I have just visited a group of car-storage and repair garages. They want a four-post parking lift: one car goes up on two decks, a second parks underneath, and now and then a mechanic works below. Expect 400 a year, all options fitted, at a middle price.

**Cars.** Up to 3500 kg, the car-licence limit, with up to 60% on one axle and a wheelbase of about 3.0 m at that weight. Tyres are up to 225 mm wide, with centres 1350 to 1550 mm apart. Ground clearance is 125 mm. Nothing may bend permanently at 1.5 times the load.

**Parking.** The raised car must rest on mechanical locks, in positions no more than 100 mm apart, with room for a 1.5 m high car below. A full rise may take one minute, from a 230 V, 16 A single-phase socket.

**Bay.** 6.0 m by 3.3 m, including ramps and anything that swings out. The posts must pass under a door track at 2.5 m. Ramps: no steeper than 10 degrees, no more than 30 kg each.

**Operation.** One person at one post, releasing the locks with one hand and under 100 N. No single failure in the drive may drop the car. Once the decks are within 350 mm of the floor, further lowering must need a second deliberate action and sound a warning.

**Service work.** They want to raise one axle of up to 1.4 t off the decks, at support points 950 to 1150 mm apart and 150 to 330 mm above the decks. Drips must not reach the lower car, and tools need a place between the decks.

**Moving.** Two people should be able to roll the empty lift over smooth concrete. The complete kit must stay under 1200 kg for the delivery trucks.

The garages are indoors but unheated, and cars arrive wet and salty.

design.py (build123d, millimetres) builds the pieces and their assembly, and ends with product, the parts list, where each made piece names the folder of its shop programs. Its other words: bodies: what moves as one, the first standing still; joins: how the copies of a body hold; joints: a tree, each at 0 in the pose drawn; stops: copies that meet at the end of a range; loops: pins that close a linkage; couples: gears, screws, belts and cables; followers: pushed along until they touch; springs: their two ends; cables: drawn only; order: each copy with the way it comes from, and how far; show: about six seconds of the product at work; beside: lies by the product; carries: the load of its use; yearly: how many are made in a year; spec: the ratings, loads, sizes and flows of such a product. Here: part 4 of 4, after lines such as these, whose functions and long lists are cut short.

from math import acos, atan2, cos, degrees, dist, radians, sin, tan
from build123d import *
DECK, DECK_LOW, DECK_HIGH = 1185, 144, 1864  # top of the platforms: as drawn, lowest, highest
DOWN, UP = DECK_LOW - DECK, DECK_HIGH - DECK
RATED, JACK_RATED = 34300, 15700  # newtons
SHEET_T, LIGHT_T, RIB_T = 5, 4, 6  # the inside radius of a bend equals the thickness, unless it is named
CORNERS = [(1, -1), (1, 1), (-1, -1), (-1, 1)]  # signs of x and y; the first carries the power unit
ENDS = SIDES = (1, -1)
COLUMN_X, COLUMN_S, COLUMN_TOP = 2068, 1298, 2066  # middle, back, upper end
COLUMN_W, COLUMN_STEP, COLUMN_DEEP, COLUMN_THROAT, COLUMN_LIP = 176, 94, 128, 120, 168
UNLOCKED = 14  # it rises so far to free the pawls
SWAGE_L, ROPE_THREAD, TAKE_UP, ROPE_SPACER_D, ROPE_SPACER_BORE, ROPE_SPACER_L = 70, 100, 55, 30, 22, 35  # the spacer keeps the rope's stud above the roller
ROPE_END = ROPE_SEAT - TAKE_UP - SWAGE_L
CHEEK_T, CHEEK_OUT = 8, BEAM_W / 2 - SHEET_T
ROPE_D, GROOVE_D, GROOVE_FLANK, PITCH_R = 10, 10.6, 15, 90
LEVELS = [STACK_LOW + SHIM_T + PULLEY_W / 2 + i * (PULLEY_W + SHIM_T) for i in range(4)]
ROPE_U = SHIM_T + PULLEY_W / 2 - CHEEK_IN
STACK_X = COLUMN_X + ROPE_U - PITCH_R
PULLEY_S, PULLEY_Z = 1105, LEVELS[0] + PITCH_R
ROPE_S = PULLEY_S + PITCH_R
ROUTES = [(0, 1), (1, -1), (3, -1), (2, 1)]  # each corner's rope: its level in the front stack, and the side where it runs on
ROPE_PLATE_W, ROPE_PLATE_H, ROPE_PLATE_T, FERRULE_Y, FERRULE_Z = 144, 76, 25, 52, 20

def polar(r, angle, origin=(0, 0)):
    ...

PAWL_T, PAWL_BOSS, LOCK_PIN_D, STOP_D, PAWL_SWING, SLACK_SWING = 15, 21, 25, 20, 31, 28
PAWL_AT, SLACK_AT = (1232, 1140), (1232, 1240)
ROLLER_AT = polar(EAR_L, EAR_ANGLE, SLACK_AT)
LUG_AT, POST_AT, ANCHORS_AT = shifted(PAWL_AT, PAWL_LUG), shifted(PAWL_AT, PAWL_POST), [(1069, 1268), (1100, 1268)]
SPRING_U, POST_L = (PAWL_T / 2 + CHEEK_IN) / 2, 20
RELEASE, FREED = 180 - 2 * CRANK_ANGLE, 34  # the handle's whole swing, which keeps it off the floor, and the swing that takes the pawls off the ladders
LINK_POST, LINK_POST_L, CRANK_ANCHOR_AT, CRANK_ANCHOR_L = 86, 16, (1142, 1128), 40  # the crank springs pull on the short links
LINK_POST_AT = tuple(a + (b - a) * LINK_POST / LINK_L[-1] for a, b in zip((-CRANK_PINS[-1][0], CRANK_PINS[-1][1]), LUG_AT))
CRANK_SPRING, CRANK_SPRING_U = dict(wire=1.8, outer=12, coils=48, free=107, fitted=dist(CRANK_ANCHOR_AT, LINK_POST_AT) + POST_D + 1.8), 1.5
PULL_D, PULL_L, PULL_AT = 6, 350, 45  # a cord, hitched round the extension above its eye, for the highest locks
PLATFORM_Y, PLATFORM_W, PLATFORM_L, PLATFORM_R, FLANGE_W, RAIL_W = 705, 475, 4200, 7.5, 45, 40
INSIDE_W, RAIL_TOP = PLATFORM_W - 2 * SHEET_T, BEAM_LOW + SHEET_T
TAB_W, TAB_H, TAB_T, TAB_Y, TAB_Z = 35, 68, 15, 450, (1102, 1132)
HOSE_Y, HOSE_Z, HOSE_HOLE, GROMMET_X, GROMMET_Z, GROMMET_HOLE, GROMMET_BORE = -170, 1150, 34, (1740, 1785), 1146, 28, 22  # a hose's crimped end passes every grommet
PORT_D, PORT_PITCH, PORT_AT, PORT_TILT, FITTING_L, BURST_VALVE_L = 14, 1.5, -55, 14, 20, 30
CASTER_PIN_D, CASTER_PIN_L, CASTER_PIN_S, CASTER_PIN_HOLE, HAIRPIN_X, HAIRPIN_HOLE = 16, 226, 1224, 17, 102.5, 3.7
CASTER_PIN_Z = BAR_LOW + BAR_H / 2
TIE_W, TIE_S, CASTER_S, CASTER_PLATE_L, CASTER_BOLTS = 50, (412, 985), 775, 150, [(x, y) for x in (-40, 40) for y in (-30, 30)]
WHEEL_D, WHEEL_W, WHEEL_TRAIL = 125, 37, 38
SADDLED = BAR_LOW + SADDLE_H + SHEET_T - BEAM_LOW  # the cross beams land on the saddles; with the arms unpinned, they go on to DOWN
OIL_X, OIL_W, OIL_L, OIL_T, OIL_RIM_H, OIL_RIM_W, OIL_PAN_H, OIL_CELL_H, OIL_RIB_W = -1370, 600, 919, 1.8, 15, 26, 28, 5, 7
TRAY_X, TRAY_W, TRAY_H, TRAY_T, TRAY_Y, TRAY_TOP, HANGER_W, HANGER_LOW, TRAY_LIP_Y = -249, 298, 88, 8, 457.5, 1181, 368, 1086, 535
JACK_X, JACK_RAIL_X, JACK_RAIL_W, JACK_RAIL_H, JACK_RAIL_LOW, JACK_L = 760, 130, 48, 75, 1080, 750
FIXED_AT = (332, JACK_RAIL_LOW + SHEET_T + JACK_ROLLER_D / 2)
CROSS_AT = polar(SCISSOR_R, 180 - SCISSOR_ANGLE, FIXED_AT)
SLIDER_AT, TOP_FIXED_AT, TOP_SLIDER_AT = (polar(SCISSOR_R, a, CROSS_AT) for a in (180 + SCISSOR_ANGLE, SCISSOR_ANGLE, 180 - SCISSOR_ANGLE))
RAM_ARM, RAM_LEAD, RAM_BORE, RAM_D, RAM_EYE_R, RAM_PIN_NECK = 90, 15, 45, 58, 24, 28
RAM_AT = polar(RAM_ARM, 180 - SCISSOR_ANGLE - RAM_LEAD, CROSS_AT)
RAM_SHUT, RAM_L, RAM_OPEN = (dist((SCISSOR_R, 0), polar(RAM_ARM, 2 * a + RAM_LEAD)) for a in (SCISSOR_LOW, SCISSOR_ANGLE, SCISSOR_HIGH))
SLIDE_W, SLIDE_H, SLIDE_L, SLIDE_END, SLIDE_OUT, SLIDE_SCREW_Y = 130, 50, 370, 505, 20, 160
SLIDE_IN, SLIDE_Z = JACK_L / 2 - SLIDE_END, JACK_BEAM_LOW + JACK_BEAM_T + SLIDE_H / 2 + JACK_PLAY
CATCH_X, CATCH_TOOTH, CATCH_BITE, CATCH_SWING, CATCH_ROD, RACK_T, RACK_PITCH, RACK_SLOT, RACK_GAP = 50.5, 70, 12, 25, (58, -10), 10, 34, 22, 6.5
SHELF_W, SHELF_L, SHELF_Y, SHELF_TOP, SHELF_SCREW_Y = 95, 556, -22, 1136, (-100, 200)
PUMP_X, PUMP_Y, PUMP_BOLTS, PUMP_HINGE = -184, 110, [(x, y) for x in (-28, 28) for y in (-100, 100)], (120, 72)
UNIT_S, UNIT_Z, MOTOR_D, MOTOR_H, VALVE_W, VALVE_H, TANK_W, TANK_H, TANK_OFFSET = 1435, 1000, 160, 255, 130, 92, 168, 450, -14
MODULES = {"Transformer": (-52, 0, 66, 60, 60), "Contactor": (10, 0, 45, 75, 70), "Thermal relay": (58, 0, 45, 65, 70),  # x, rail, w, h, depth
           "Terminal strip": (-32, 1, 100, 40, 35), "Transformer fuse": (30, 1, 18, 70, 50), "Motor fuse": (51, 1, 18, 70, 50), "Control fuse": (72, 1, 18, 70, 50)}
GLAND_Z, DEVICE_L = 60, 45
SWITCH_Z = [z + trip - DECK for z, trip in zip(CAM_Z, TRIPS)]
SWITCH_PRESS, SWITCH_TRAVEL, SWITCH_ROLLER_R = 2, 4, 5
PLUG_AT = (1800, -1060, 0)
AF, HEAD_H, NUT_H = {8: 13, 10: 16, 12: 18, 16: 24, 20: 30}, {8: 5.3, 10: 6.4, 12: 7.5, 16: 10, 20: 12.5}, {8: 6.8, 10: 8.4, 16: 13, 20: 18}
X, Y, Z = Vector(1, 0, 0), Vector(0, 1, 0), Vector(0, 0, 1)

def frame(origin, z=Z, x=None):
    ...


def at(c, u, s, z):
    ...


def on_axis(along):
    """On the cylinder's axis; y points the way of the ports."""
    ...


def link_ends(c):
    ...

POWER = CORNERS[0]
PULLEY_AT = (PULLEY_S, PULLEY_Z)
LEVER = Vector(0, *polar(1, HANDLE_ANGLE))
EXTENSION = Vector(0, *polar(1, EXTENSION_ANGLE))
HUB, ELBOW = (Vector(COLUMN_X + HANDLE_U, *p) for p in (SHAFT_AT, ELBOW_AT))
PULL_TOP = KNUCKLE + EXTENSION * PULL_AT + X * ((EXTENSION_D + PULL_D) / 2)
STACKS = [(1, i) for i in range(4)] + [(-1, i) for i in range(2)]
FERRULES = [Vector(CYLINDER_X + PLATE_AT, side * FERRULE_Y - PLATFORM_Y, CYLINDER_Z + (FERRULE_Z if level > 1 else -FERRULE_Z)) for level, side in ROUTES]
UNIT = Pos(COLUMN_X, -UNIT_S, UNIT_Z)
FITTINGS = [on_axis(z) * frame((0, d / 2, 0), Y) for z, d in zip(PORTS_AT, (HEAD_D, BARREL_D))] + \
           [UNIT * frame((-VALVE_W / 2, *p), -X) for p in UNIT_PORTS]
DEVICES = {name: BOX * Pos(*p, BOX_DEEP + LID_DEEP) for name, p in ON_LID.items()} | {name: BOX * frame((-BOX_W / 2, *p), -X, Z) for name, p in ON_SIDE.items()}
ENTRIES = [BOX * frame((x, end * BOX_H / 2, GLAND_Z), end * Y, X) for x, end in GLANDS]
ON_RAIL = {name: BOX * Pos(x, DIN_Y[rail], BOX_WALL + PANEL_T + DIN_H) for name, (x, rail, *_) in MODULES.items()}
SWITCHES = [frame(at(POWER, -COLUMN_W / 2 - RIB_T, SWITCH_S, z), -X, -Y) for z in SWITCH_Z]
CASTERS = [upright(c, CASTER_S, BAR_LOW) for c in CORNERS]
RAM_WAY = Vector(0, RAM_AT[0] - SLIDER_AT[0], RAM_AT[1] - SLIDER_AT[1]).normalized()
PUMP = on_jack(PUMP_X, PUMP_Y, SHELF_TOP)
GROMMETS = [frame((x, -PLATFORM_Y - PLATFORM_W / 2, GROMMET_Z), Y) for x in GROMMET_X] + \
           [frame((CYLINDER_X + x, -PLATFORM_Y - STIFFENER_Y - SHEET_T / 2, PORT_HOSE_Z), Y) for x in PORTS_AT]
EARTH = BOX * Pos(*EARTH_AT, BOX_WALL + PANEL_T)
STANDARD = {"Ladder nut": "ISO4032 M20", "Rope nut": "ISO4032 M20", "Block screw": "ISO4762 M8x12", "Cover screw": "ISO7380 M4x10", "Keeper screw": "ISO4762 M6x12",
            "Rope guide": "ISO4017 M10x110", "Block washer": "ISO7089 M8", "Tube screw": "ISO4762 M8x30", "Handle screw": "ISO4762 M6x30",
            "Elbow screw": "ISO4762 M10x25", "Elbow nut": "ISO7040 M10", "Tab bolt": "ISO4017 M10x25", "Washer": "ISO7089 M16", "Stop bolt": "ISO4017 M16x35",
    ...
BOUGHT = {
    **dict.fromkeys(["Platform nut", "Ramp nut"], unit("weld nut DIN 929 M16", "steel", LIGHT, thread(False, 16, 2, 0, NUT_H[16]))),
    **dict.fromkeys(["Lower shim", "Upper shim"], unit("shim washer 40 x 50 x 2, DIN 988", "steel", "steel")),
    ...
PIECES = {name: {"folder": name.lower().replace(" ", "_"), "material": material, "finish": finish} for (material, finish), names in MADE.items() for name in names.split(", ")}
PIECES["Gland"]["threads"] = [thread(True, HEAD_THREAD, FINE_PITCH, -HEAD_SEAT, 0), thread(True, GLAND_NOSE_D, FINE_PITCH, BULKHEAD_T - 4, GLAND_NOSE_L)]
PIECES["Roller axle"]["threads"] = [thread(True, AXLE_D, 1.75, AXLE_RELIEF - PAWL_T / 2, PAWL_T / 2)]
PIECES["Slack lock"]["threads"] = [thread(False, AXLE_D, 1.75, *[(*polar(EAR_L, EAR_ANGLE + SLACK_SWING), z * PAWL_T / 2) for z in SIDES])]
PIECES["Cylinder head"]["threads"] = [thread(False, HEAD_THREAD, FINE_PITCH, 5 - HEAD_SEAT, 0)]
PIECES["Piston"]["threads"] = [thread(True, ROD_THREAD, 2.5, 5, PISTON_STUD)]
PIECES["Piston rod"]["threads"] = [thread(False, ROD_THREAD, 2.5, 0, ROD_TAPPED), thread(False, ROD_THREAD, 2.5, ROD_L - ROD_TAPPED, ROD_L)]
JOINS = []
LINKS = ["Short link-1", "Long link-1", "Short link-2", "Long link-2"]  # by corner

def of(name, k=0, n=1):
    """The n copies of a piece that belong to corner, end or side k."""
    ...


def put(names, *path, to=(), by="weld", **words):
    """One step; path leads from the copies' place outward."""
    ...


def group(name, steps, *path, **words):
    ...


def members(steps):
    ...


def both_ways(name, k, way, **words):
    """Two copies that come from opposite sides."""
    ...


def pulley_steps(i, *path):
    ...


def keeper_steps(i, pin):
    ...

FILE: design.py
def corner_weldment(k):
    out, away, beam = CORNERS[k][0] * X, CORNERS[k][1] * Y, ["Front beam-1", "Rear beam-1"][k // 2:][:1]
    cheeks = of("Cheek", k, 2)
    return (put(of("Platform nut", k, 2), -25 * Z, -100 * out, to=beam) + (put(of("Ramp nut", k - 2, 2), -120 * out, to=beam) if k > 1 else [])
            + put(cheeks, 100 * away, to=beam) + put(of("Stop pin", k), 100 * out, to=cheeks)
            + put(of("Strap", k, 3)[0], 50 * Z, to=cheeks) + put(of("Strap", k, 3)[1:], 50 * away, to=cheeks))

def corner_works(k):
    c = CORNERS[k]
    out, away = c[0] * X, c[1] * Y
    crank, lug = link_ends(c)
    ladder = put(of("Ladder", k)) + put(of("Ladder stud", k), 60 * Z, to=of("Ladder", k)) + put(of("Ladder nut", k, 2)[0], 90 * Z)
    pawl = put(of("Pawl", k)) + put(of("Spring post", k), 50 * out)
    slack = put(of("Slack lock", k)) + put(of("Rope roller", k), -40 * out) + put(of("Roller axle", k), -80 * out)
    posted = put(LINKS[k]) + put(of("Link post", k // 2), -30 * out) if c[1] < 0 else []
    sprung = put(of("Crank anchor", k // 2), -12 * out, 40 * Z, -70 * away, 200 * Z) + put(of("Crank spring", k // 2), -100 * Z) if posted else []
    along = lug - crank + 60 * (lug - crank).normalized()
    pins, slant = of("Lock pin", k, 2), 250 * (0.859 * Z - 0.512 * away)
    return ((group(f"link {k + 1}", posted, along) if posted else put(LINKS[k], along)) + put(of("Crank screw", k), -120 * out)
            + group(f"ladder {k + 1}", ladder, 1300 * Z) + group(f"pawl {k + 1}", pawl, 5 * Z, -5 * out, -13 * away, 75 * Z, -160 * away, 200 * Z)
            + put(of("Pawl screw", k), 80 * out) + group(f"slack lock {k + 1}", slack, 160 * Z) + put(of("Lock spacer", k, 2), -170 * away, 220 * Z)
            + put(of("Ladder guide", k, 2), -5 * Z, -170 * away, 220 * Z)
            + put(pins, 110 * out) + sum((both_ways("Lock circlip", 2 * k + i, 20 * out, to=[pin], by="snap") for i, pin in enumerate(pins)), [])
            + sprung + pulley_steps(k, slant) + put(of("Upper shim", k), slant) + put(of("Corner spacer", k), slant) + keeper_steps(k, of("Corner pin", k))
            + put(of("Spring anchor", k, 2), -12 * out, 100 * Z) + put(of("Pawl spring", k), slant) + put(of("Slack spring", k), 100 * Z))


def beam_steps(e):
    out, beam = ENDS[e] * X, ["Front beam-1", "Rear beam-1"][e]
    crank = put(of("Crank shaft", e)) + put(of("Crank", e), 160 * out, to=of("Crank shaft", e))
    return (put(beam) + corner_weldment(2 * e) + corner_weldment(2 * e + 1) + put(of("Beam web", e), -110 * Z, to=[beam])
            + put(of("Crank stop", e), -110 * out, to=[beam]) + (put(of("Ramp bolt", 0, 4), 50 * out) + put(of("Ramp lock nut", 0, 4), -100 * out) if e else [])
            + put(of("Shaft bush", e), 30 * out, to=[beam], by="press") + group(f"crank {e + 1}", crank, -220 * out)
            + put(of("Shaft circlip", e), 120 * out, to=of("Crank shaft", e), by="snap") + corner_works(2 * e) + corner_works(2 * e + 1))


def stack_steps(e):
    out = 250 * ENDS[e] * X
    return (sum((pulley_steps(i, out) for i in (range(4, 8), range(8, 10))[e]), []) + put(of("Upper shim", 4 + e), out)
            + (put("Stack spacer-1", out) if e else []) + keeper_steps(4 + e, of("Stack pin", e))
            + put(of("Guide sleeve", e, 2), -0.32 * out, -150 * Z) + put(of("Rope guide", e, 2), -130 * Z))


def column_steps(k):
    c, column = CORNERS[k], ["Power column-1", *of("Column", 0, 3)][k]
    out, away = c[0] * X, c[1] * Y
    weldment = put(of("Base plate", k)) + put(column, 50 * Z, to=of("Base plate", k)) + put(of("Top plate", k), 50 * Z, to=[column])
    weldment += put("Unit bracket-1", -50 * Y, to=[column]) if c == POWER else []
    stud = put(of("Rope stud", k)) + put(of("Rope nut", k, 2)[0], 60 * Z, to=of("Rope spacer", k), by="rests") + put(of("Rope nut", k, 2)[1], 60 * Z)
    spacer = put(of("Rope spacer", k), 60 * Z, to=of("Top plate", k), by="rests")  # the rope's pull holds both down, and the ferrule in the rope plate
    return group(f"column {k + 1}", weldment, 60 * Z, 300 * away) + put(of("Ladder nut", k, 2)[1], 60 * Z) + spacer + group(f"rope end {k + 1}", stud, 140 * Z)


def guide_steps(k):
    out, away = CORNERS[k][0] * X, CORNERS[k][1] * Y
    blocks = [put(name, z * Z, -30 * u * out, -150 * away) for name, z, u in zip(of("Slide block", k, 4), (-55, -55, 60, 60), SIDES * 2)]
    return (sum(blocks, []) + sum((both_ways(name, 2 * k + i, 60 * out) for name in ("Block washer", "Block screw") for i in (0, 1)), [])
            + put(of("Pulley cover", k), 160 * Z) + put(of("Cover screw", k, 2), 30 * Z))


def caster_steps(k):
    out, away, bars, post = CORNERS[k][0] * X, CORNERS[k][1] * Y, of("Caster bar", k, 2), of("Saddle post", k)
    return (put(post) + put(of("Saddle cap", k), 30 * Z, to=post) + put(of("Saddle ear", k, 2), 200 * Z, to=post) + put(bars, 60 * away, to=post)
            + put(of("Caster tie", k, 2) + of("Caster plate", k), 60 * Z, to=bars) + put(of("Caster top", k) + of("Caster fork", k) + of("Wheel", k), -50 * Z)
            + put(of("Caster washer", k, 4), 60 * Z) + put(of("Caster bolt", k, 4), 60 * Z) + put(of("Caster nut", k, 4), -160 * Z))


def ramp_steps(j):
    ribs, hook = of("Ramp rib", j, 5), of("Ramp hook", j)
    weldment = put(of("Ramp", j)) + put(ribs, -50 * Z, to=of("Ramp", j)) + put(hook, 30 * X, to=of("Ramp", j) + ribs[1:4])
    JOINS.extend([*hook, holder, "rests"] for holder in (*of("Ramp bolt", j, 2), "Rear beam-1"))
    return group(f"ramp {j + 1}", weldment, 150 * Z)


def slide_steps(j):
    way, arm = SIDES[j] * Y, of("Sliding arm", j)
    weldment = put(arm) + put(of("Arm nut", j), -40 * way, to=arm) + put(of("Arm end", j), 30 * way, to=arm) + put(of("Pad socket", j), 30 * way, to=of("Arm end", j))
    pad = put(of("Pad saucer", j)) + put(of("Pad stem", j), -30 * Z, to=of("Pad saucer", j)) + put(of("Round pad", j), 30 * Z, to=of("Pad saucer", j), by="glue")
    JOINS.append([*of("Pad saucer", j), *of("Pad socket", j), "rests"])
    return group(f"sliding arm {j + 1}", weldment, 260 * way) + put(of("Arm screw", j), -30 * Z) + group(f"pad {j + 1}", pad, 80 * Z)


def jack_pin_steps(i, pin):
    return put(pin, 300 * X) + both_ways("Jack circlip", i, 30 * X, to=[pin], by="snap")


def facing(place, length):
    """So far along a place's own z."""
    return (place * Pos(0, 0, length)).position - place.position


def device_steps(parts, place, nut_number):
    return put(parts, facing(place, 70)) + put(f"Panel nut-{nut_number}", facing(place, -45), -150 * Y if nut_number > 4 else 50 * Y)


RAILS = ["Jack rail-1", "Pump rail-1"]
RAM_STEPS = (put("Piston-1") + put(["Piston seal-1", "Guide ring-1"], -60 * X, to=["Piston-1"], by="snap") + put("Piston rod-1", 40 * X))  # both rings are stretched into their grooves
ROPE_PLATE_STEPS = put("Rope plate-1") + put(of("Ferrule", 0, 4), -40 * X) + put("Plate slider-1", 30 * X) + put(of("Slider screw", 0, 2), 30 * X)
GLAND_STEPS = put("Gland-1") + put("Gland seal-1", -60 * X) + put("Rod seal-1", -20 * X, to=["Gland-1"], by="snap") + put("Wiper-1", 20 * X, to=["Gland-1"], by="press")
CYLINDER_STEPS = (put("Barrel-1") + put("Cylinder cap-1", -30 * X, to=["Barrel-1"]) + put("Cylinder head-1", 30 * X, to=["Barrel-1"])
                  + group("piston", RAM_STEPS, 1200 * X) + group("gland", GLAND_STEPS, 820 * X))
ON_DECK, HOSE_PLATES = {"to": ["Power platform-1"]}, ["Saddle rib-2", "Saddle rib-1", "Tie rib-1", "Tie rib-2", "Bulkhead-1"]
POWER_PLATFORM_STEPS = (
    put("Power platform-1") + put(of("Stiffener", 0, 2), -150 * Z, **ON_DECK) + put("Bulkhead-1", 2200 * X, **ON_DECK) + put(of("Tie rib", 0, 2), 1500 * X, **ON_DECK)
    + put(of("Saddle rib", 0, 2), -1500 * X, **ON_DECK) + both_ways("Upper carrier", 0, 250 * X, **ON_DECK) + both_ways("Lower carrier", 0, 250 * X, **ON_DECK)
    + both_ways("Rib", 0, 100 * X, **ON_DECK) + put(["Platform tab-1", "Platform tab-3"], 60 * Y, **ON_DECK)
    + group("cylinder", CYLINDER_STEPS, -42 * X, -200 * Z) + put("Gland nut-1", 760 * X, -200 * Z) + put(of("Cylinder clamp", 0, 2), -80 * Z) + put(of("Clamp bolt", 0, 4), -30 * X, -80 * Z)
    + group("rope plate", ROPE_PLATE_STEPS, 60 * X, -150 * Z) + put("Rod washer-1", 80 * X, -150 * Z) + put("Rod bolt-1", 80 * X, -150 * Z)
    + put(["Burst valve-1", "Hose fitting-1"], facing(FITTINGS[0], 15), -150 * Z)
    + put(of("Grommet", 0, 2), -30 * Y, **ON_DECK, by="snap") + put(of("Grommet", 1, 2), -30 * Y, -150 * Z, to=["Stiffener-2"], by="snap")
    + sum((put(bush, -35 * X, -150 * Z, to=[plate], by="snap") for bush, plate in zip([*of("Rib grommet", 0, 4), "Bulkhead grommet-1"], HOSE_PLATES)), [])
    + stack_steps(0) + stack_steps(1) + put("Release tube-1", 4100 * X))
PLATFORM_STEPS = (put("Platform-1") + put(of("Stiffener", 1, 2), -150 * Z, to=["Platform-1"]) + put(of("Rib", 0, 9)[4:], 3600 * X, to=["Platform-1"])
                  + both_ways("Rib", 1, 100 * X, to=["Platform-1"]) + put(["Platform tab-2", "Platform tab-4"], -60 * Y, to=["Platform-1"]))
CARRIAGE_STEPS = (
    group("power platform", POWER_PLATFORM_STEPS) + group("platform", PLATFORM_STEPS, 200 * Z)
    + group("front beam", beam_steps(0), 400 * X) + group("rear beam", beam_steps(1), -400 * X)
    + put(of("Tab bolt", 0, 4), -60 * X) + put(of("Tab bolt", 1, 4), 60 * X) + put(of("Tyre stop", 0, 2), 50 * Z) + put(of("Washer", 0, 8), 30 * Z)
    + put(of("Stop bolt", 0, 4) + of("Platform bolt", 0, 4), 120 * Z) + put(of("Tube screw", 0, 2), -120 * LEVER))
COLUMN_STEPS = sum((column_steps(k) for k in range(4)), [])
GUIDE_STEPS = sum((guide_steps(k) for k in range(4)), []) + put(of("Cam spacer", 0, 2), -80 * X) + put("Switch cam-1", -80 * X) + put(of("Cam screw", 0, 2), -80 * X)
HANDLE_STEPS = (put("Handle-1", 60 * LEVER) + put("Handle screw-1", 40 * X) + put("Handle extension-1", 30 * X)
                + put("Elbow screw-1", 40 * X) + put("Elbow nut-1", -15 * X, -80 * Y) + put("Ball-1", 40 * EXTENSION))
RAMP_STEPS = ramp_steps(0) + ramp_steps(1)
TRAY_STEPS = put("Oil tray-1", 200 * Z) + group("jack tray", put("Jack tray-1") + both_ways("Tray hanger", 0, 30 * Y, to=["Jack tray-1"]), 200 * Z)
CATCH_STEPS = put("Catch lever-1") + put(of("Jack catch", 0, 2), 150 * X, to=["Catch lever-1"])
INNER_ARM_STEPS = put("Arm web-1") + both_ways("Inner arm", 0, 30 * X, to=["Arm web-1"])
JACK_TOP_STEPS = (put("Jack beam-1") + put("Jack lid-1", 30 * Z, to=["Jack beam-1"]) + both_ways("Jack bracket", 0, 30 * X, to=["Jack beam-1"])
                  + put(of("Jack track", 0, 2), -30 * Z, to=["Jack beam-1"]) + put(of("Square pad", 0, 2), 30 * Z, to=["Jack lid-1"], by="glue"))
JACK_STEPS = (
    put("Jack rack-1") + put(RAILS, 30 * Z, to=["Jack rack-1"])
    + sum((put(of("Rail strip", j), 30 * Z, to=[rail]) + put(of("Hold down", j), -50 * SIDES[j] * X, to=[rail]) + both_ways("Jack tongue", j, 40 * Y, to=[rail])
           for j, rail in enumerate(RAILS)), [])
    + sum((put(of("Jack hanger", j), 30 * sy * Y, to=[f"Jack tongue-{j + 1}", f"Jack tongue-{j + 3}"]) for j, sy in enumerate(SIDES)), [])
    + put(of("Jack shoe", 0, 4), -150 * Z) + put(of("Shoe screw", 0, 8), 30 * Z)
    + sum((put(of("Jack roller", j) + of("Jack spacer", j), -45 * sx * X, 150 * Z) for j, sx in enumerate(SIDES)), [])
    + group("catch", CATCH_STEPS, 150 * Z) + put(["Ram barrel-1", "Ram rod-1"], 200 * Z) + group("inner arms", INNER_ARM_STEPS, 350 * Z) + put(of("Outer arm", 0, 2), 350 * Z)
    + put("Roller shaft-1", -300 * X) + jack_pin_steps(0, "Base pin-1") + jack_pin_steps(1, "Cross pin-1") + put("Ram pin-1", 300 * X) + put("Ram screw-1", 40 * RAM_WAY)
    + group("jack top", JACK_TOP_STEPS + slide_steps(0) + slide_steps(1), 100 * Z) + jack_pin_steps(2, "Top pin-1") + jack_pin_steps(3, "Inner pin-1")
    + put("Pump shelf-1", -30 * X) + put(of("Shelf screw", 0, 2), -120 * X) + put(["Hand pump-1", "Pump lever-1"], -100 * X) + put(of("Pump screw", 0, 4), 15 * Z, 60 * Z))
LID_STEPS = (put("Enclosure lid-1") + device_steps("Lamp-1", DEVICES["Lamp"], 1) + device_steps(["Push button-1", "Button cap-1"], DEVICES["Up"], 2)
             + device_steps(["Push button-2", "Button cap-2"], DEVICES["Down"], 3) + device_steps(["Isolator-1", "Isolator knob-1"], DEVICES["Isolator"], 4))
ELECTRIC_STEPS = (
    put(["Motor-1", "Terminal cover-1", "Valve block-1", "Tank-1", "Filler cap-1"], -100 * Y) + put(["Hose fitting-2", "Hose fitting-3"], -40 * X)
    + sum((put(of("Unit bolt", i, 2), -27 * Y, way) + put(of("Unit nut", i, 2), 13 * Y, way) for i, way in enumerate((-80 * X, 80 * X))), [])
    + put("Enclosure-1", -50 * Y) + put("Earth spacer-1", -120 * Y) + put("Mounting panel-1", -120 * Y) + put([*of("DIN rail", 0, 2), "Earth lug-1"], -120 * Y)
    + put([*of("Box screw", 0, 4), "Earth screw-1"], -120 * Y)
    + sum((device_steps(of("Cable gland", i), place, 7 + i) for i, place in enumerate(ENTRIES)), [])
    + device_steps("Buzzer-1", DEVICES["Buzzer"], 5) + device_steps(["Push button-3", "Button cap-3"], DEVICES["Bypass"], 6)
    + sum((put(of(name), -120 * Y, to=of("DIN rail", sizes[1]), by="snap") for name, sizes in MODULES.items()), [])
    + group("lid", LID_STEPS, -80 * Y) + put(of("Lid screw", 0, 4), -60 * Y) + put(of("Switch plate", 0, 2), -30 * X) + put(of("Switch screw", 0, 4), -30 * X)
    + sum((group(f"limit switch {i + 1}", put(of("Limit switch", i) + of("Switch plunger", i)) + put(of("Switch nut", i), 30 * X), -60 * X) for i in (0, 1)), []) + put("Plug-1", 100 * Z))
ARM_STEPS = [caster_steps(k) for k in range(4)]
CASTER_STEPS = sum((group(f"caster arm {k + 1}", ARM_STEPS[k], -120 * c[1] * Y) + put(of("Caster pin", k), 240 * c[0] * X)
                    + put(of("Hairpin", k, 2), -50 * c[1] * Y, to=of("Caster pin", k), by="snap") for k, c in enumerate(CORNERS)), [])


# What moves

BODIES, JOINTS = {}, []


def joint(name, kind, on, names, point, axis, **words):
    """A body, and the joint of the same name that it moves on."""
    BODIES[name] = names
    JOINTS.append({"name": name, "type": kind, "on": on, "moves": name, "at": point, "axis": axis, **words})


def pinned(a, b, point, **words):
    return {"between": [a, b], "at": point, "axis": X, **words}


def lifted(rise):
    return {"lift": rise, **{f"pulley {n}": degrees(rise / PITCH_R) for n in range(1, 11)}}


def jack_at(point):
    return Vector(JACK_X, *point)


# The handle is needed only for lowering; on the way up the pawls click over the rungs by themselves
# The check valve holds the lift by the oil behind the piston seal, and the pawls hold it when it is parked
joint("lift", "slide", "frame", members(CARRIAGE_STEPS + GUIDE_STEPS + RAMP_STEPS), (0, 0, DECK), Z, range=[DOWN, UP], after={"release": FREED}, holds_by=["Piston seal-1", "Barrel-1"])
joint("piston", "slide", "lift", [*members(RAM_STEPS + ROPE_PLATE_STEPS), "Rod washer-1", "Rod bolt-1"], on_axis(0).position, -X)
joint("release", "hinge", "lift", [*members(HANDLE_STEPS), "Release tube-1", *[c for n in ("Crank shaft", "Crank", "Shaft circlip", "Tube screw") for c in of(n, 0, 2)], *of("Crank screw", 0, 4)],
      HUB, X, range=[0, RELEASE], after={"lift": UNLOCKED}, holds_by="hand")
for k, c in enumerate(CORNERS):
    n = k + 1
    joint(f"link {n}", "hinge", "release", [LINKS[k], *(of("Link post", k // 2) if c[1] < 0 else [])], link_ends(c)[0], X)
    joint(f"pawl {n}", "hinge", "lift", [f"Pawl-{n}", f"Pawl screw-{n}", f"Spring post-{n}"], at(c, 0, *PAWL_AT), -c[1] * X)
    joint(f"slack lock {n}", "hinge", "lift", [f"{name}-{n}" for name in ("Slack lock", "Rope roller", "Roller axle")], at(c, 0, *SLACK_AT), c[1] * X,
          range=[0, SLACK_SWING], holds_by="load")  # the taut rope holds it out, and turns the roller on its axle
    joint(f"pulley {n}", "hinge", "lift", [f"Pulley-{n}", f"Pulley bush-{n}"], at(c, ROPE_U, *PULLEY_AT), -c[1] * X)
    joint(f"caster pin {n}", "hinge", "frame", of("Caster pin", k) + of("Hairpin", k, 2), at(c, 0, CASTER_PIN_S, CASTER_PIN_Z), X, slack=True)
    joint(f"caster arm {n}", "hinge", f"caster pin {n}", members(ARM_STEPS[k]), at(c, 0, CASTER_PIN_S, CASTER_PIN_Z), c[1] * X, slack=True)
    joint(f"swivel {n}", "hinge", f"caster arm {n}", of("Caster fork", k), CASTERS[k].position, Z)
    joint(f"wheel {n}", "hinge", f"swivel {n}", of("Wheel", k), at(c, 0, CASTER_S + WHEEL_TRAIL, WHEEL_D / 2), X)
for n, ((sx, level), side) in enumerate(zip(STACKS, (1, -1, 1, -1, -1, 1)), 5):
    joint(f"pulley {n}", "hinge", "lift", [f"Pulley-{n}", f"Pulley bush-{n}"], (sx * STACK_X, -PLATFORM_Y, LEVELS[level]), side * Z)
TRACK_END, OIL_REACH = COLUMN_X - CHEEK_OUT - TAB_T, OIL_W / 2 - 5  # the platform tabs and their bolts end the way of both trays and the jack
HANGER_END = TRACK_END - HEAD_H[10] - HANGER_W / 2
JACK_TRAVEL = [TRAY_X + TRAY_W / 2 - JACK_X + JACK_RAIL_X + SHELF_W, HANGER_END - JACK_X]
joint("oil tray", "slide", "lift", ["Oil tray-1"], (OIL_X, 0, RAIL_TOP), X, range=[OIL_REACH - TRACK_END - OIL_X, JACK_X - JACK_RAIL_X - SHEET_T - OIL_REACH - OIL_X], lifts_off=True)
joint("jack tray", "slide", "lift", members(TRAY_STEPS)[1:], (TRAY_X, 0, DECK), X, range=[-HANGER_END - TRAY_X, -JACK_TRAVEL[0]], lifts_off=True)

joint("jack", "slide", "lift", members(JACK_STEPS), (JACK_X, 0, DECK), X, range=JACK_TRAVEL, lifts_off=True)

joint("rollers", "slide", "jack", ["Roller shaft-1", *of("Jack roller", 0, 2)], jack_at(SLIDER_AT), Y)
joint("catch", "hinge", "rollers", members(CATCH_STEPS), jack_at(SLIDER_AT), -X, range=[0, CATCH_SWING], holds_by="hand")
joint("outer arms", "hinge", "rollers", of("Outer arm", 0, 2), jack_at(SLIDER_AT), X)
joint("inner arms", "hinge", "jack", [*members(INNER_ARM_STEPS), "Cross pin-1", "Inner pin-1", *of("Jack circlip", 1, 2), *of("Jack circlip", 3, 2)], jack_at(FIXED_AT), -X)
joint("jack top", "hinge", "outer arms", [*members(JACK_TOP_STEPS), "Top pin-1", *of("Jack circlip", 2, 2)], jack_at(TOP_FIXED_AT), X)
joint("ram barrel", "hinge", "rollers", ["Ram barrel-1"], jack_at(SLIDER_AT), X)
joint("jack ram", "slide", "ram barrel", ["Ram rod-1", "Ram pin-1", "Ram screw-1"], jack_at(RAM_AT), RAM_WAY, range=[RAM_SHUT - RAM_L, RAM_OPEN - RAM_L], after={"catch": CATCH_SWING}, holds_by=["Ram rod-1", "Ram barrel-1"])  # by the oil behind the pump's check valve
joint("pump lever", "hinge", "jack", ["Pump lever-1"], (PUMP * Pos(0, *PUMP_HINGE)).position, -Z, range=[0, 60], holds_by="hand")  # its oil drives the ram, with no couple
for j, sy in enumerate(SIDES):
    joint(f"sliding arm {j + 1}", "slide", "jack top", [f"{name}-{j + 1}" for name in ("Sliding arm", "Arm nut", "Arm end", "Pad socket", "Arm screw", "Pad saucer", "Pad stem", "Round pad")],
          jack_at((sy * SLIDE_END, SLIDE_Z)), sy * Y, range=[SLIDE_IN, SLIDE_OUT])
    joint(f"limit {j + 1}", "slide", "frame", of("Switch plunger", j), SWITCHES[j].position, -X, range=[0, SWITCH_TRAVEL])
for i, name in enumerate(("Up", "Down", "Bypass")):
    joint(name.lower(), "slide", "frame", of("Button cap", i), DEVICES[name].position, facing(DEVICES[name], -1), range=[0, 4], holds_by="hand")
joint("isolator", "hinge", "frame", ["Isolator knob-1"], DEVICES["Isolator"].position, Y, range=[0, 90], holds_by=["Isolator knob-1", "Isolator-1"])
HANGING_STILL = [copy for name, n in (("Ladder", 4), ("Ladder stud", 4), ("Ladder nut", 8)) for copy in of(name, 0, n)]
OWNER = {copy: name for name, names in BODIES.items() for copy in names if copy not in HANGING_STILL}


# Ropes, hoses and wires

def cable(d, finish, *through):
    return {"d": d, "finish": finish, "through": through}


def rope(k):
    """From the rope plate round the stacks and the corner pulley to the column's top."""
    c, (level, side) = CORNERS[k], ROUTES[k]

    def stack(sx, i, x, y):
        return Vector(sx * STACK_X + x * PITCH_R, y * PITCH_R - PLATFORM_Y, LEVELS[i])
    start, entry = FERRULES[k] + X * ROPE_PLATE_T, stack(1, level, 0, side)
    way = (entry - start).normalized()
    through = [("piston", start, way), ("lift", entry, way), ("lift", stack(1, level, 1, 0), -side * Y)]
    if c[0] < 0:
        through += [("lift", stack(1, level, 0, -side), -X), ("lift", stack(-1, k - 2, 0, -side), -X), ("lift", stack(-1, k - 2, -1, 0), side * Y)]
    return cable(ROPE_D, "steel", *through, ("lift", at(c, ROPE_U, PULLEY_S, LEVELS[0]), c[1] * Y), ("lift", at(c, ROPE_U, ROPE_S, PULLEY_Z), Z),
                 ("frame", at(c, ROPE_U, ROPE_S, ROPE_END), Z))


def hose(i, d, start, dy, dz):
    """From the cylinder along the platform, and out through its side to the valve block; 1.4 m hang free there, drawn without their loop"""
    port, valve, y, z = FITTINGS[i], FITTINGS[2 + i], HOSE_Y - PLATFORM_Y + dy, HOSE_Z + dz
    return cable(d, "black rubber", ("lift", (port * Pos(0, 0, start)).position, facing(port, 1)), ("lift", GROMMETS[2 + i].position + Y * SHEET_T / 2, facing(port, 1)),
                 ("lift", (port.position.X + 55, y, z), X), ("lift", (GROMMET_X[i] - 65, y, z), X), ("lift", GROMMETS[i].position, -Y),
                 ("frame", (valve * Pos(0, 0, FITTING_L)).position, X))


def cord(entry, onward):
    """From inside the control box through its gland, and along the column's side."""
    way = facing(entry, 1)
    through = [(entry.position - 10 * way, way), (entry.position + 25 * way, way), (BEHIND + Z * (entry.position + 130 * way).Z, way), *onward]
    return cable(10, "black rubber", *[("frame", *point) for point in through])


def pole(label, way):
    """A terminal in the control box: on a module's upper (1, 2, ...) or lower edge (-1, -2, ...), behind a panel device, or a core at a gland."""
    name, n = label.rsplit(" ", 1)
    n = int(n)
    if name in MODULES:
        _, _, w, h, deep = MODULES[name]
        place = ON_RAIL[name] * frame((abs(n) * 9 - w / 2, n / abs(n) * h / 2, deep - 12), n * Y)
    elif name in DEVICES:
        place = DEVICES[name] * frame((*polar(6, 90 * n), -DEVICE_L), -Z)
    else:
        place = EARTH * frame((14, 0, 2.1), X) if name == "Earth" else ENTRIES[n] * frame((0, 0, -10), -Z)
    return "frame", place.position, facing(place, way)


WIRES = {  # 230 V through the main switch, fuse, contactor and relay to the motor; 24 V through the buttons and limit switches to the coils; a button closes 1-2 and 3-4
    "brown plastic": ["Gland 3, Isolator 1", "Isolator 2, Motor fuse -1", "Motor fuse 1, Contactor -1", "Contactor 1, Thermal relay 1", "Thermal relay -1, Gland 4",
                      "Motor fuse 1, Transformer fuse -1", "Transformer fuse 1, Transformer 1"],
    "blue plastic": ["Gland 3, Isolator 3", "Isolator 4, Contactor -2", "Contactor -2, Transformer 2", "Contactor 2, Thermal relay 2", "Thermal relay -2, Gland 4"],
    "green plastic": ["Gland 3, Earth 0", "Earth 0, Gland 4"],
    "red plastic": ["Transformer -6, Control fuse 1", "Control fuse -1, Terminal strip -7", "Terminal strip -7, Lamp 1", "Terminal strip -7, Up 1", "Terminal strip -7, Gland 1",
                    "Terminal strip -7, Bypass 1", "Bypass 1, Bypass 3", "Up 2, Gland 0", "Gland 0, Thermal relay 4", "Thermal relay -4, Contactor -4",
                    "Gland 1, Down 1", "Bypass 2, Down 1", "Down 2, Gland 2", "Bypass 4, Buzzer 1"],
    "black plastic": ["Transformer -7, Terminal strip 9", "Contactor 4, Terminal strip 9", "Buzzer 3, Terminal strip 9", "Lamp 3, Terminal strip -9", "Gland 2, Terminal strip -9"],
}
BEHIND = at(POWER, -COLUMN_W / 2 - 30, COLUMN_S + 25, 0)  # the cords run down the column's side
CORD_ENDS = [[((SWITCHES[0] * Pos(38, 0, 25)).position, Y)], [(BEHIND + Z * (SWITCH_Z[1] + 100), -Z), ((SWITCHES[1] * Pos(38, 0, 25)).position, Y)],
             [((UNIT * Pos(-VALVE_W / 2 - 40, -7, -40)).position, -Y)], [(BEHIND + 120 * Z, -Z), (Vector(PLUG_AT) + (35, 0, 18), -X)], [((UNIT * Pos(-66, -95, 190)).position, X)]]
CABLES = [*[rope(k) for k in range(4)], hose(0, 13, BURST_VALVE_L, -4, 4), hose(1, 8, FITTING_L, 2, -8),  # the pressure hose is DN6 to SAE 100R17: 210 bar, bends to R50
          cable(10, "black rubber", ("jack", (PUMP * Pos(0, 130, 30)).position, Y), ("jack", (PUMP * Pos(0, 200, -40)).position, -Z),
                ("jack", (PUMP * Pos(70, 190, -75)).position, X), ("jack", jack_at((150, JACK_RAIL_LOW - 20)), -Y),
                ("ram barrel", jack_at(SLIDER_AT) + RAM_WAY * 45 + RAM_WAY.cross(X) * RAM_D / 2, X.cross(RAM_WAY))),
          cable(PULL_D, "black plastic", *[("release", PULL_TOP - drop * Z, -Z) for drop in (0, PULL_L)]),
          *map(cord, ENTRIES, CORD_ENDS),
          *[cable(2.2 if finish in ("red plastic", "black plastic") else 3.4, finish, *map(pole, wire.split(", "), (1, -1))) for finish, wires in WIRES.items() for wire in wires]]

product = {
    "name": "Four-post parking lift",
    "yearly": 400,
    "pieces": PIECES | {name: {"bought": size} for name, size in STANDARD.items()} | BOUGHT,
    "bodies": {"frame": [], **{name: [copy for copy in names if OWNER.get(copy) == name] for name, names in BODIES.items()}},
    "joins": JOINS,
    "joints": JOINTS,
    "loops": [*[pinned(f"link {k + 1}", f"pawl {k + 1}", link_ends(c)[1]) for k, c in enumerate(CORNERS)],  # the pawl's spring keeps it at the end of its slot
              pinned("inner arms", "outer arms", jack_at(CROSS_AT)), pinned("jack ram", "inner arms", jack_at(RAM_AT)),
              pinned("jack top", "inner arms", jack_at(TOP_SLIDER_AT), type="slot", along=Y)],
    "couples": [{"follows": "piston", "drive": "lift", "ratio": 1, "cable": True}],  # the piston drives the lift, by four open ropes on pulleys
    "followers": [{"joint": f"limit {n}", "between": [f"Switch plunger-{n}", "Switch cam-1"], "toward": -1} for n in (1, 2)],
    "stops": [{"joint": "lift", "at": DOWN, "between": ["Cheek-1", "Base plate-1"]}, {"joint": "lift", "at": UP, "between": ["Piston-1", "Cylinder cap-1"]},
              *[{"joint": "release", "at": a, "between": ["Crank-1", "Crank stop-1"]} for a in (0, RELEASE)],
              *[{"joint": f"slack lock {n}", "at": SLACK_SWING, "between": [f"Slack lock-{n}", f"Strap-{3 * n - 2}"]} for n in (1, 2, 3, 4)],
              {"joint": "jack", "at": JACK_TRAVEL[0], "between": ["Pump shelf-1", "Jack tray-1"]}, {"joint": "jack", "at": JACK_TRAVEL[1], "between": ["Jack hanger-1", "Tab bolt-3"]},
              *[{"joint": "catch", "at": a, "between": ["Jack catch-1", "Jack rack-1"]} for a in (0, CATCH_SWING)],
              *[{"joint": "jack ram", "at": length - RAM_L, "between": ["Ram rod-1", "Ram barrel-1"]} for length in (RAM_SHUT, RAM_OPEN)],
              *[{"joint": f"sliding arm {n}", "at": a, "between": [f"{name}-{n}", "Jack beam-1"]} for n in (1, 2) for a, name in ((SLIDE_IN, "Arm end"), (SLIDE_OUT, "Arm screw"))]],
    "springs": [{"copy": f"{name}-{k + 1}", "from": ["lift", at(c, SPRING_U, *anchor)], "to": [f"{body} {k + 1}", at(c, SPRING_U, *post)]}
                for k, c in enumerate(CORNERS) for name, body, anchor, post in zip(("Pawl spring", "Slack spring"), ("pawl", "slack lock"), ANCHORS_AT, (POST_AT, ROLLER_AT))]
               + [{"copy": f"Crank spring-{e + 1}", "from": ["lift", at(c, CRANK_SPRING_U, *CRANK_ANCHOR_AT)], "to": [f"link {2 * e + 1}", at(c, CRANK_SPRING_U, *LINK_POST_AT)]}
                  for e, c in enumerate(CORNERS[::2])],
    "cables": CABLES,
    "order": CARRIAGE_STEPS + COLUMN_STEPS + GUIDE_STEPS + HANDLE_STEPS + ELECTRIC_STEPS + RAMP_STEPS + TRAY_STEPS + group("jack", JACK_STEPS, 300 * Z) + CASTER_STEPS
             + put(of("Wheel stop", 0, 2), 100 * Z),
    "beside": of("Wheel stop", 0, 2),

    "show": [{"move": lifted(UNLOCKED), "seconds": 0.3}, {"move": {"release": RELEASE, "catch": CATCH_SWING}, "seconds": 0.5},
             {"move": {**lifted(SADDLED), "jack ram": RAM_SHUT - RAM_L}, "seconds": 1.5}, {"move": lifted(UP), "seconds": 2.2},
             {"move": {**lifted(UNLOCKED), "jack ram": 0}, "seconds": 1.2}, {"move": {"release": 0, "catch": 0}, "seconds": 0.5}, {"move": lifted(0), "seconds": 0.3}],
    "carries": [{"on": [platform], "newtons": RATED / 2} for platform in ("Power platform-1", "Platform-1")],

    "spec": {"size": [5290, None, ROPE_END + SWAGE_L + ROPE_THREAD], "volts": 230, "watts": 2200,
             "work": [{"drive": "lift", "by": "fluid", "out": "piston", "travel": UP - DOWN, "newtons": RATED, "rated": 56900},  # stated from the lift's side, like the couple
                      {"drive": "release", "by": "hand", "out": "pawl 1", "travel": 29}],
             "loads": [{"in": "Barrel-1", "bar": 140}, *[{"on": pad, "newtons": JACK_RATED / 2} for pad in of("Round pad", 0, 2)]]},
}
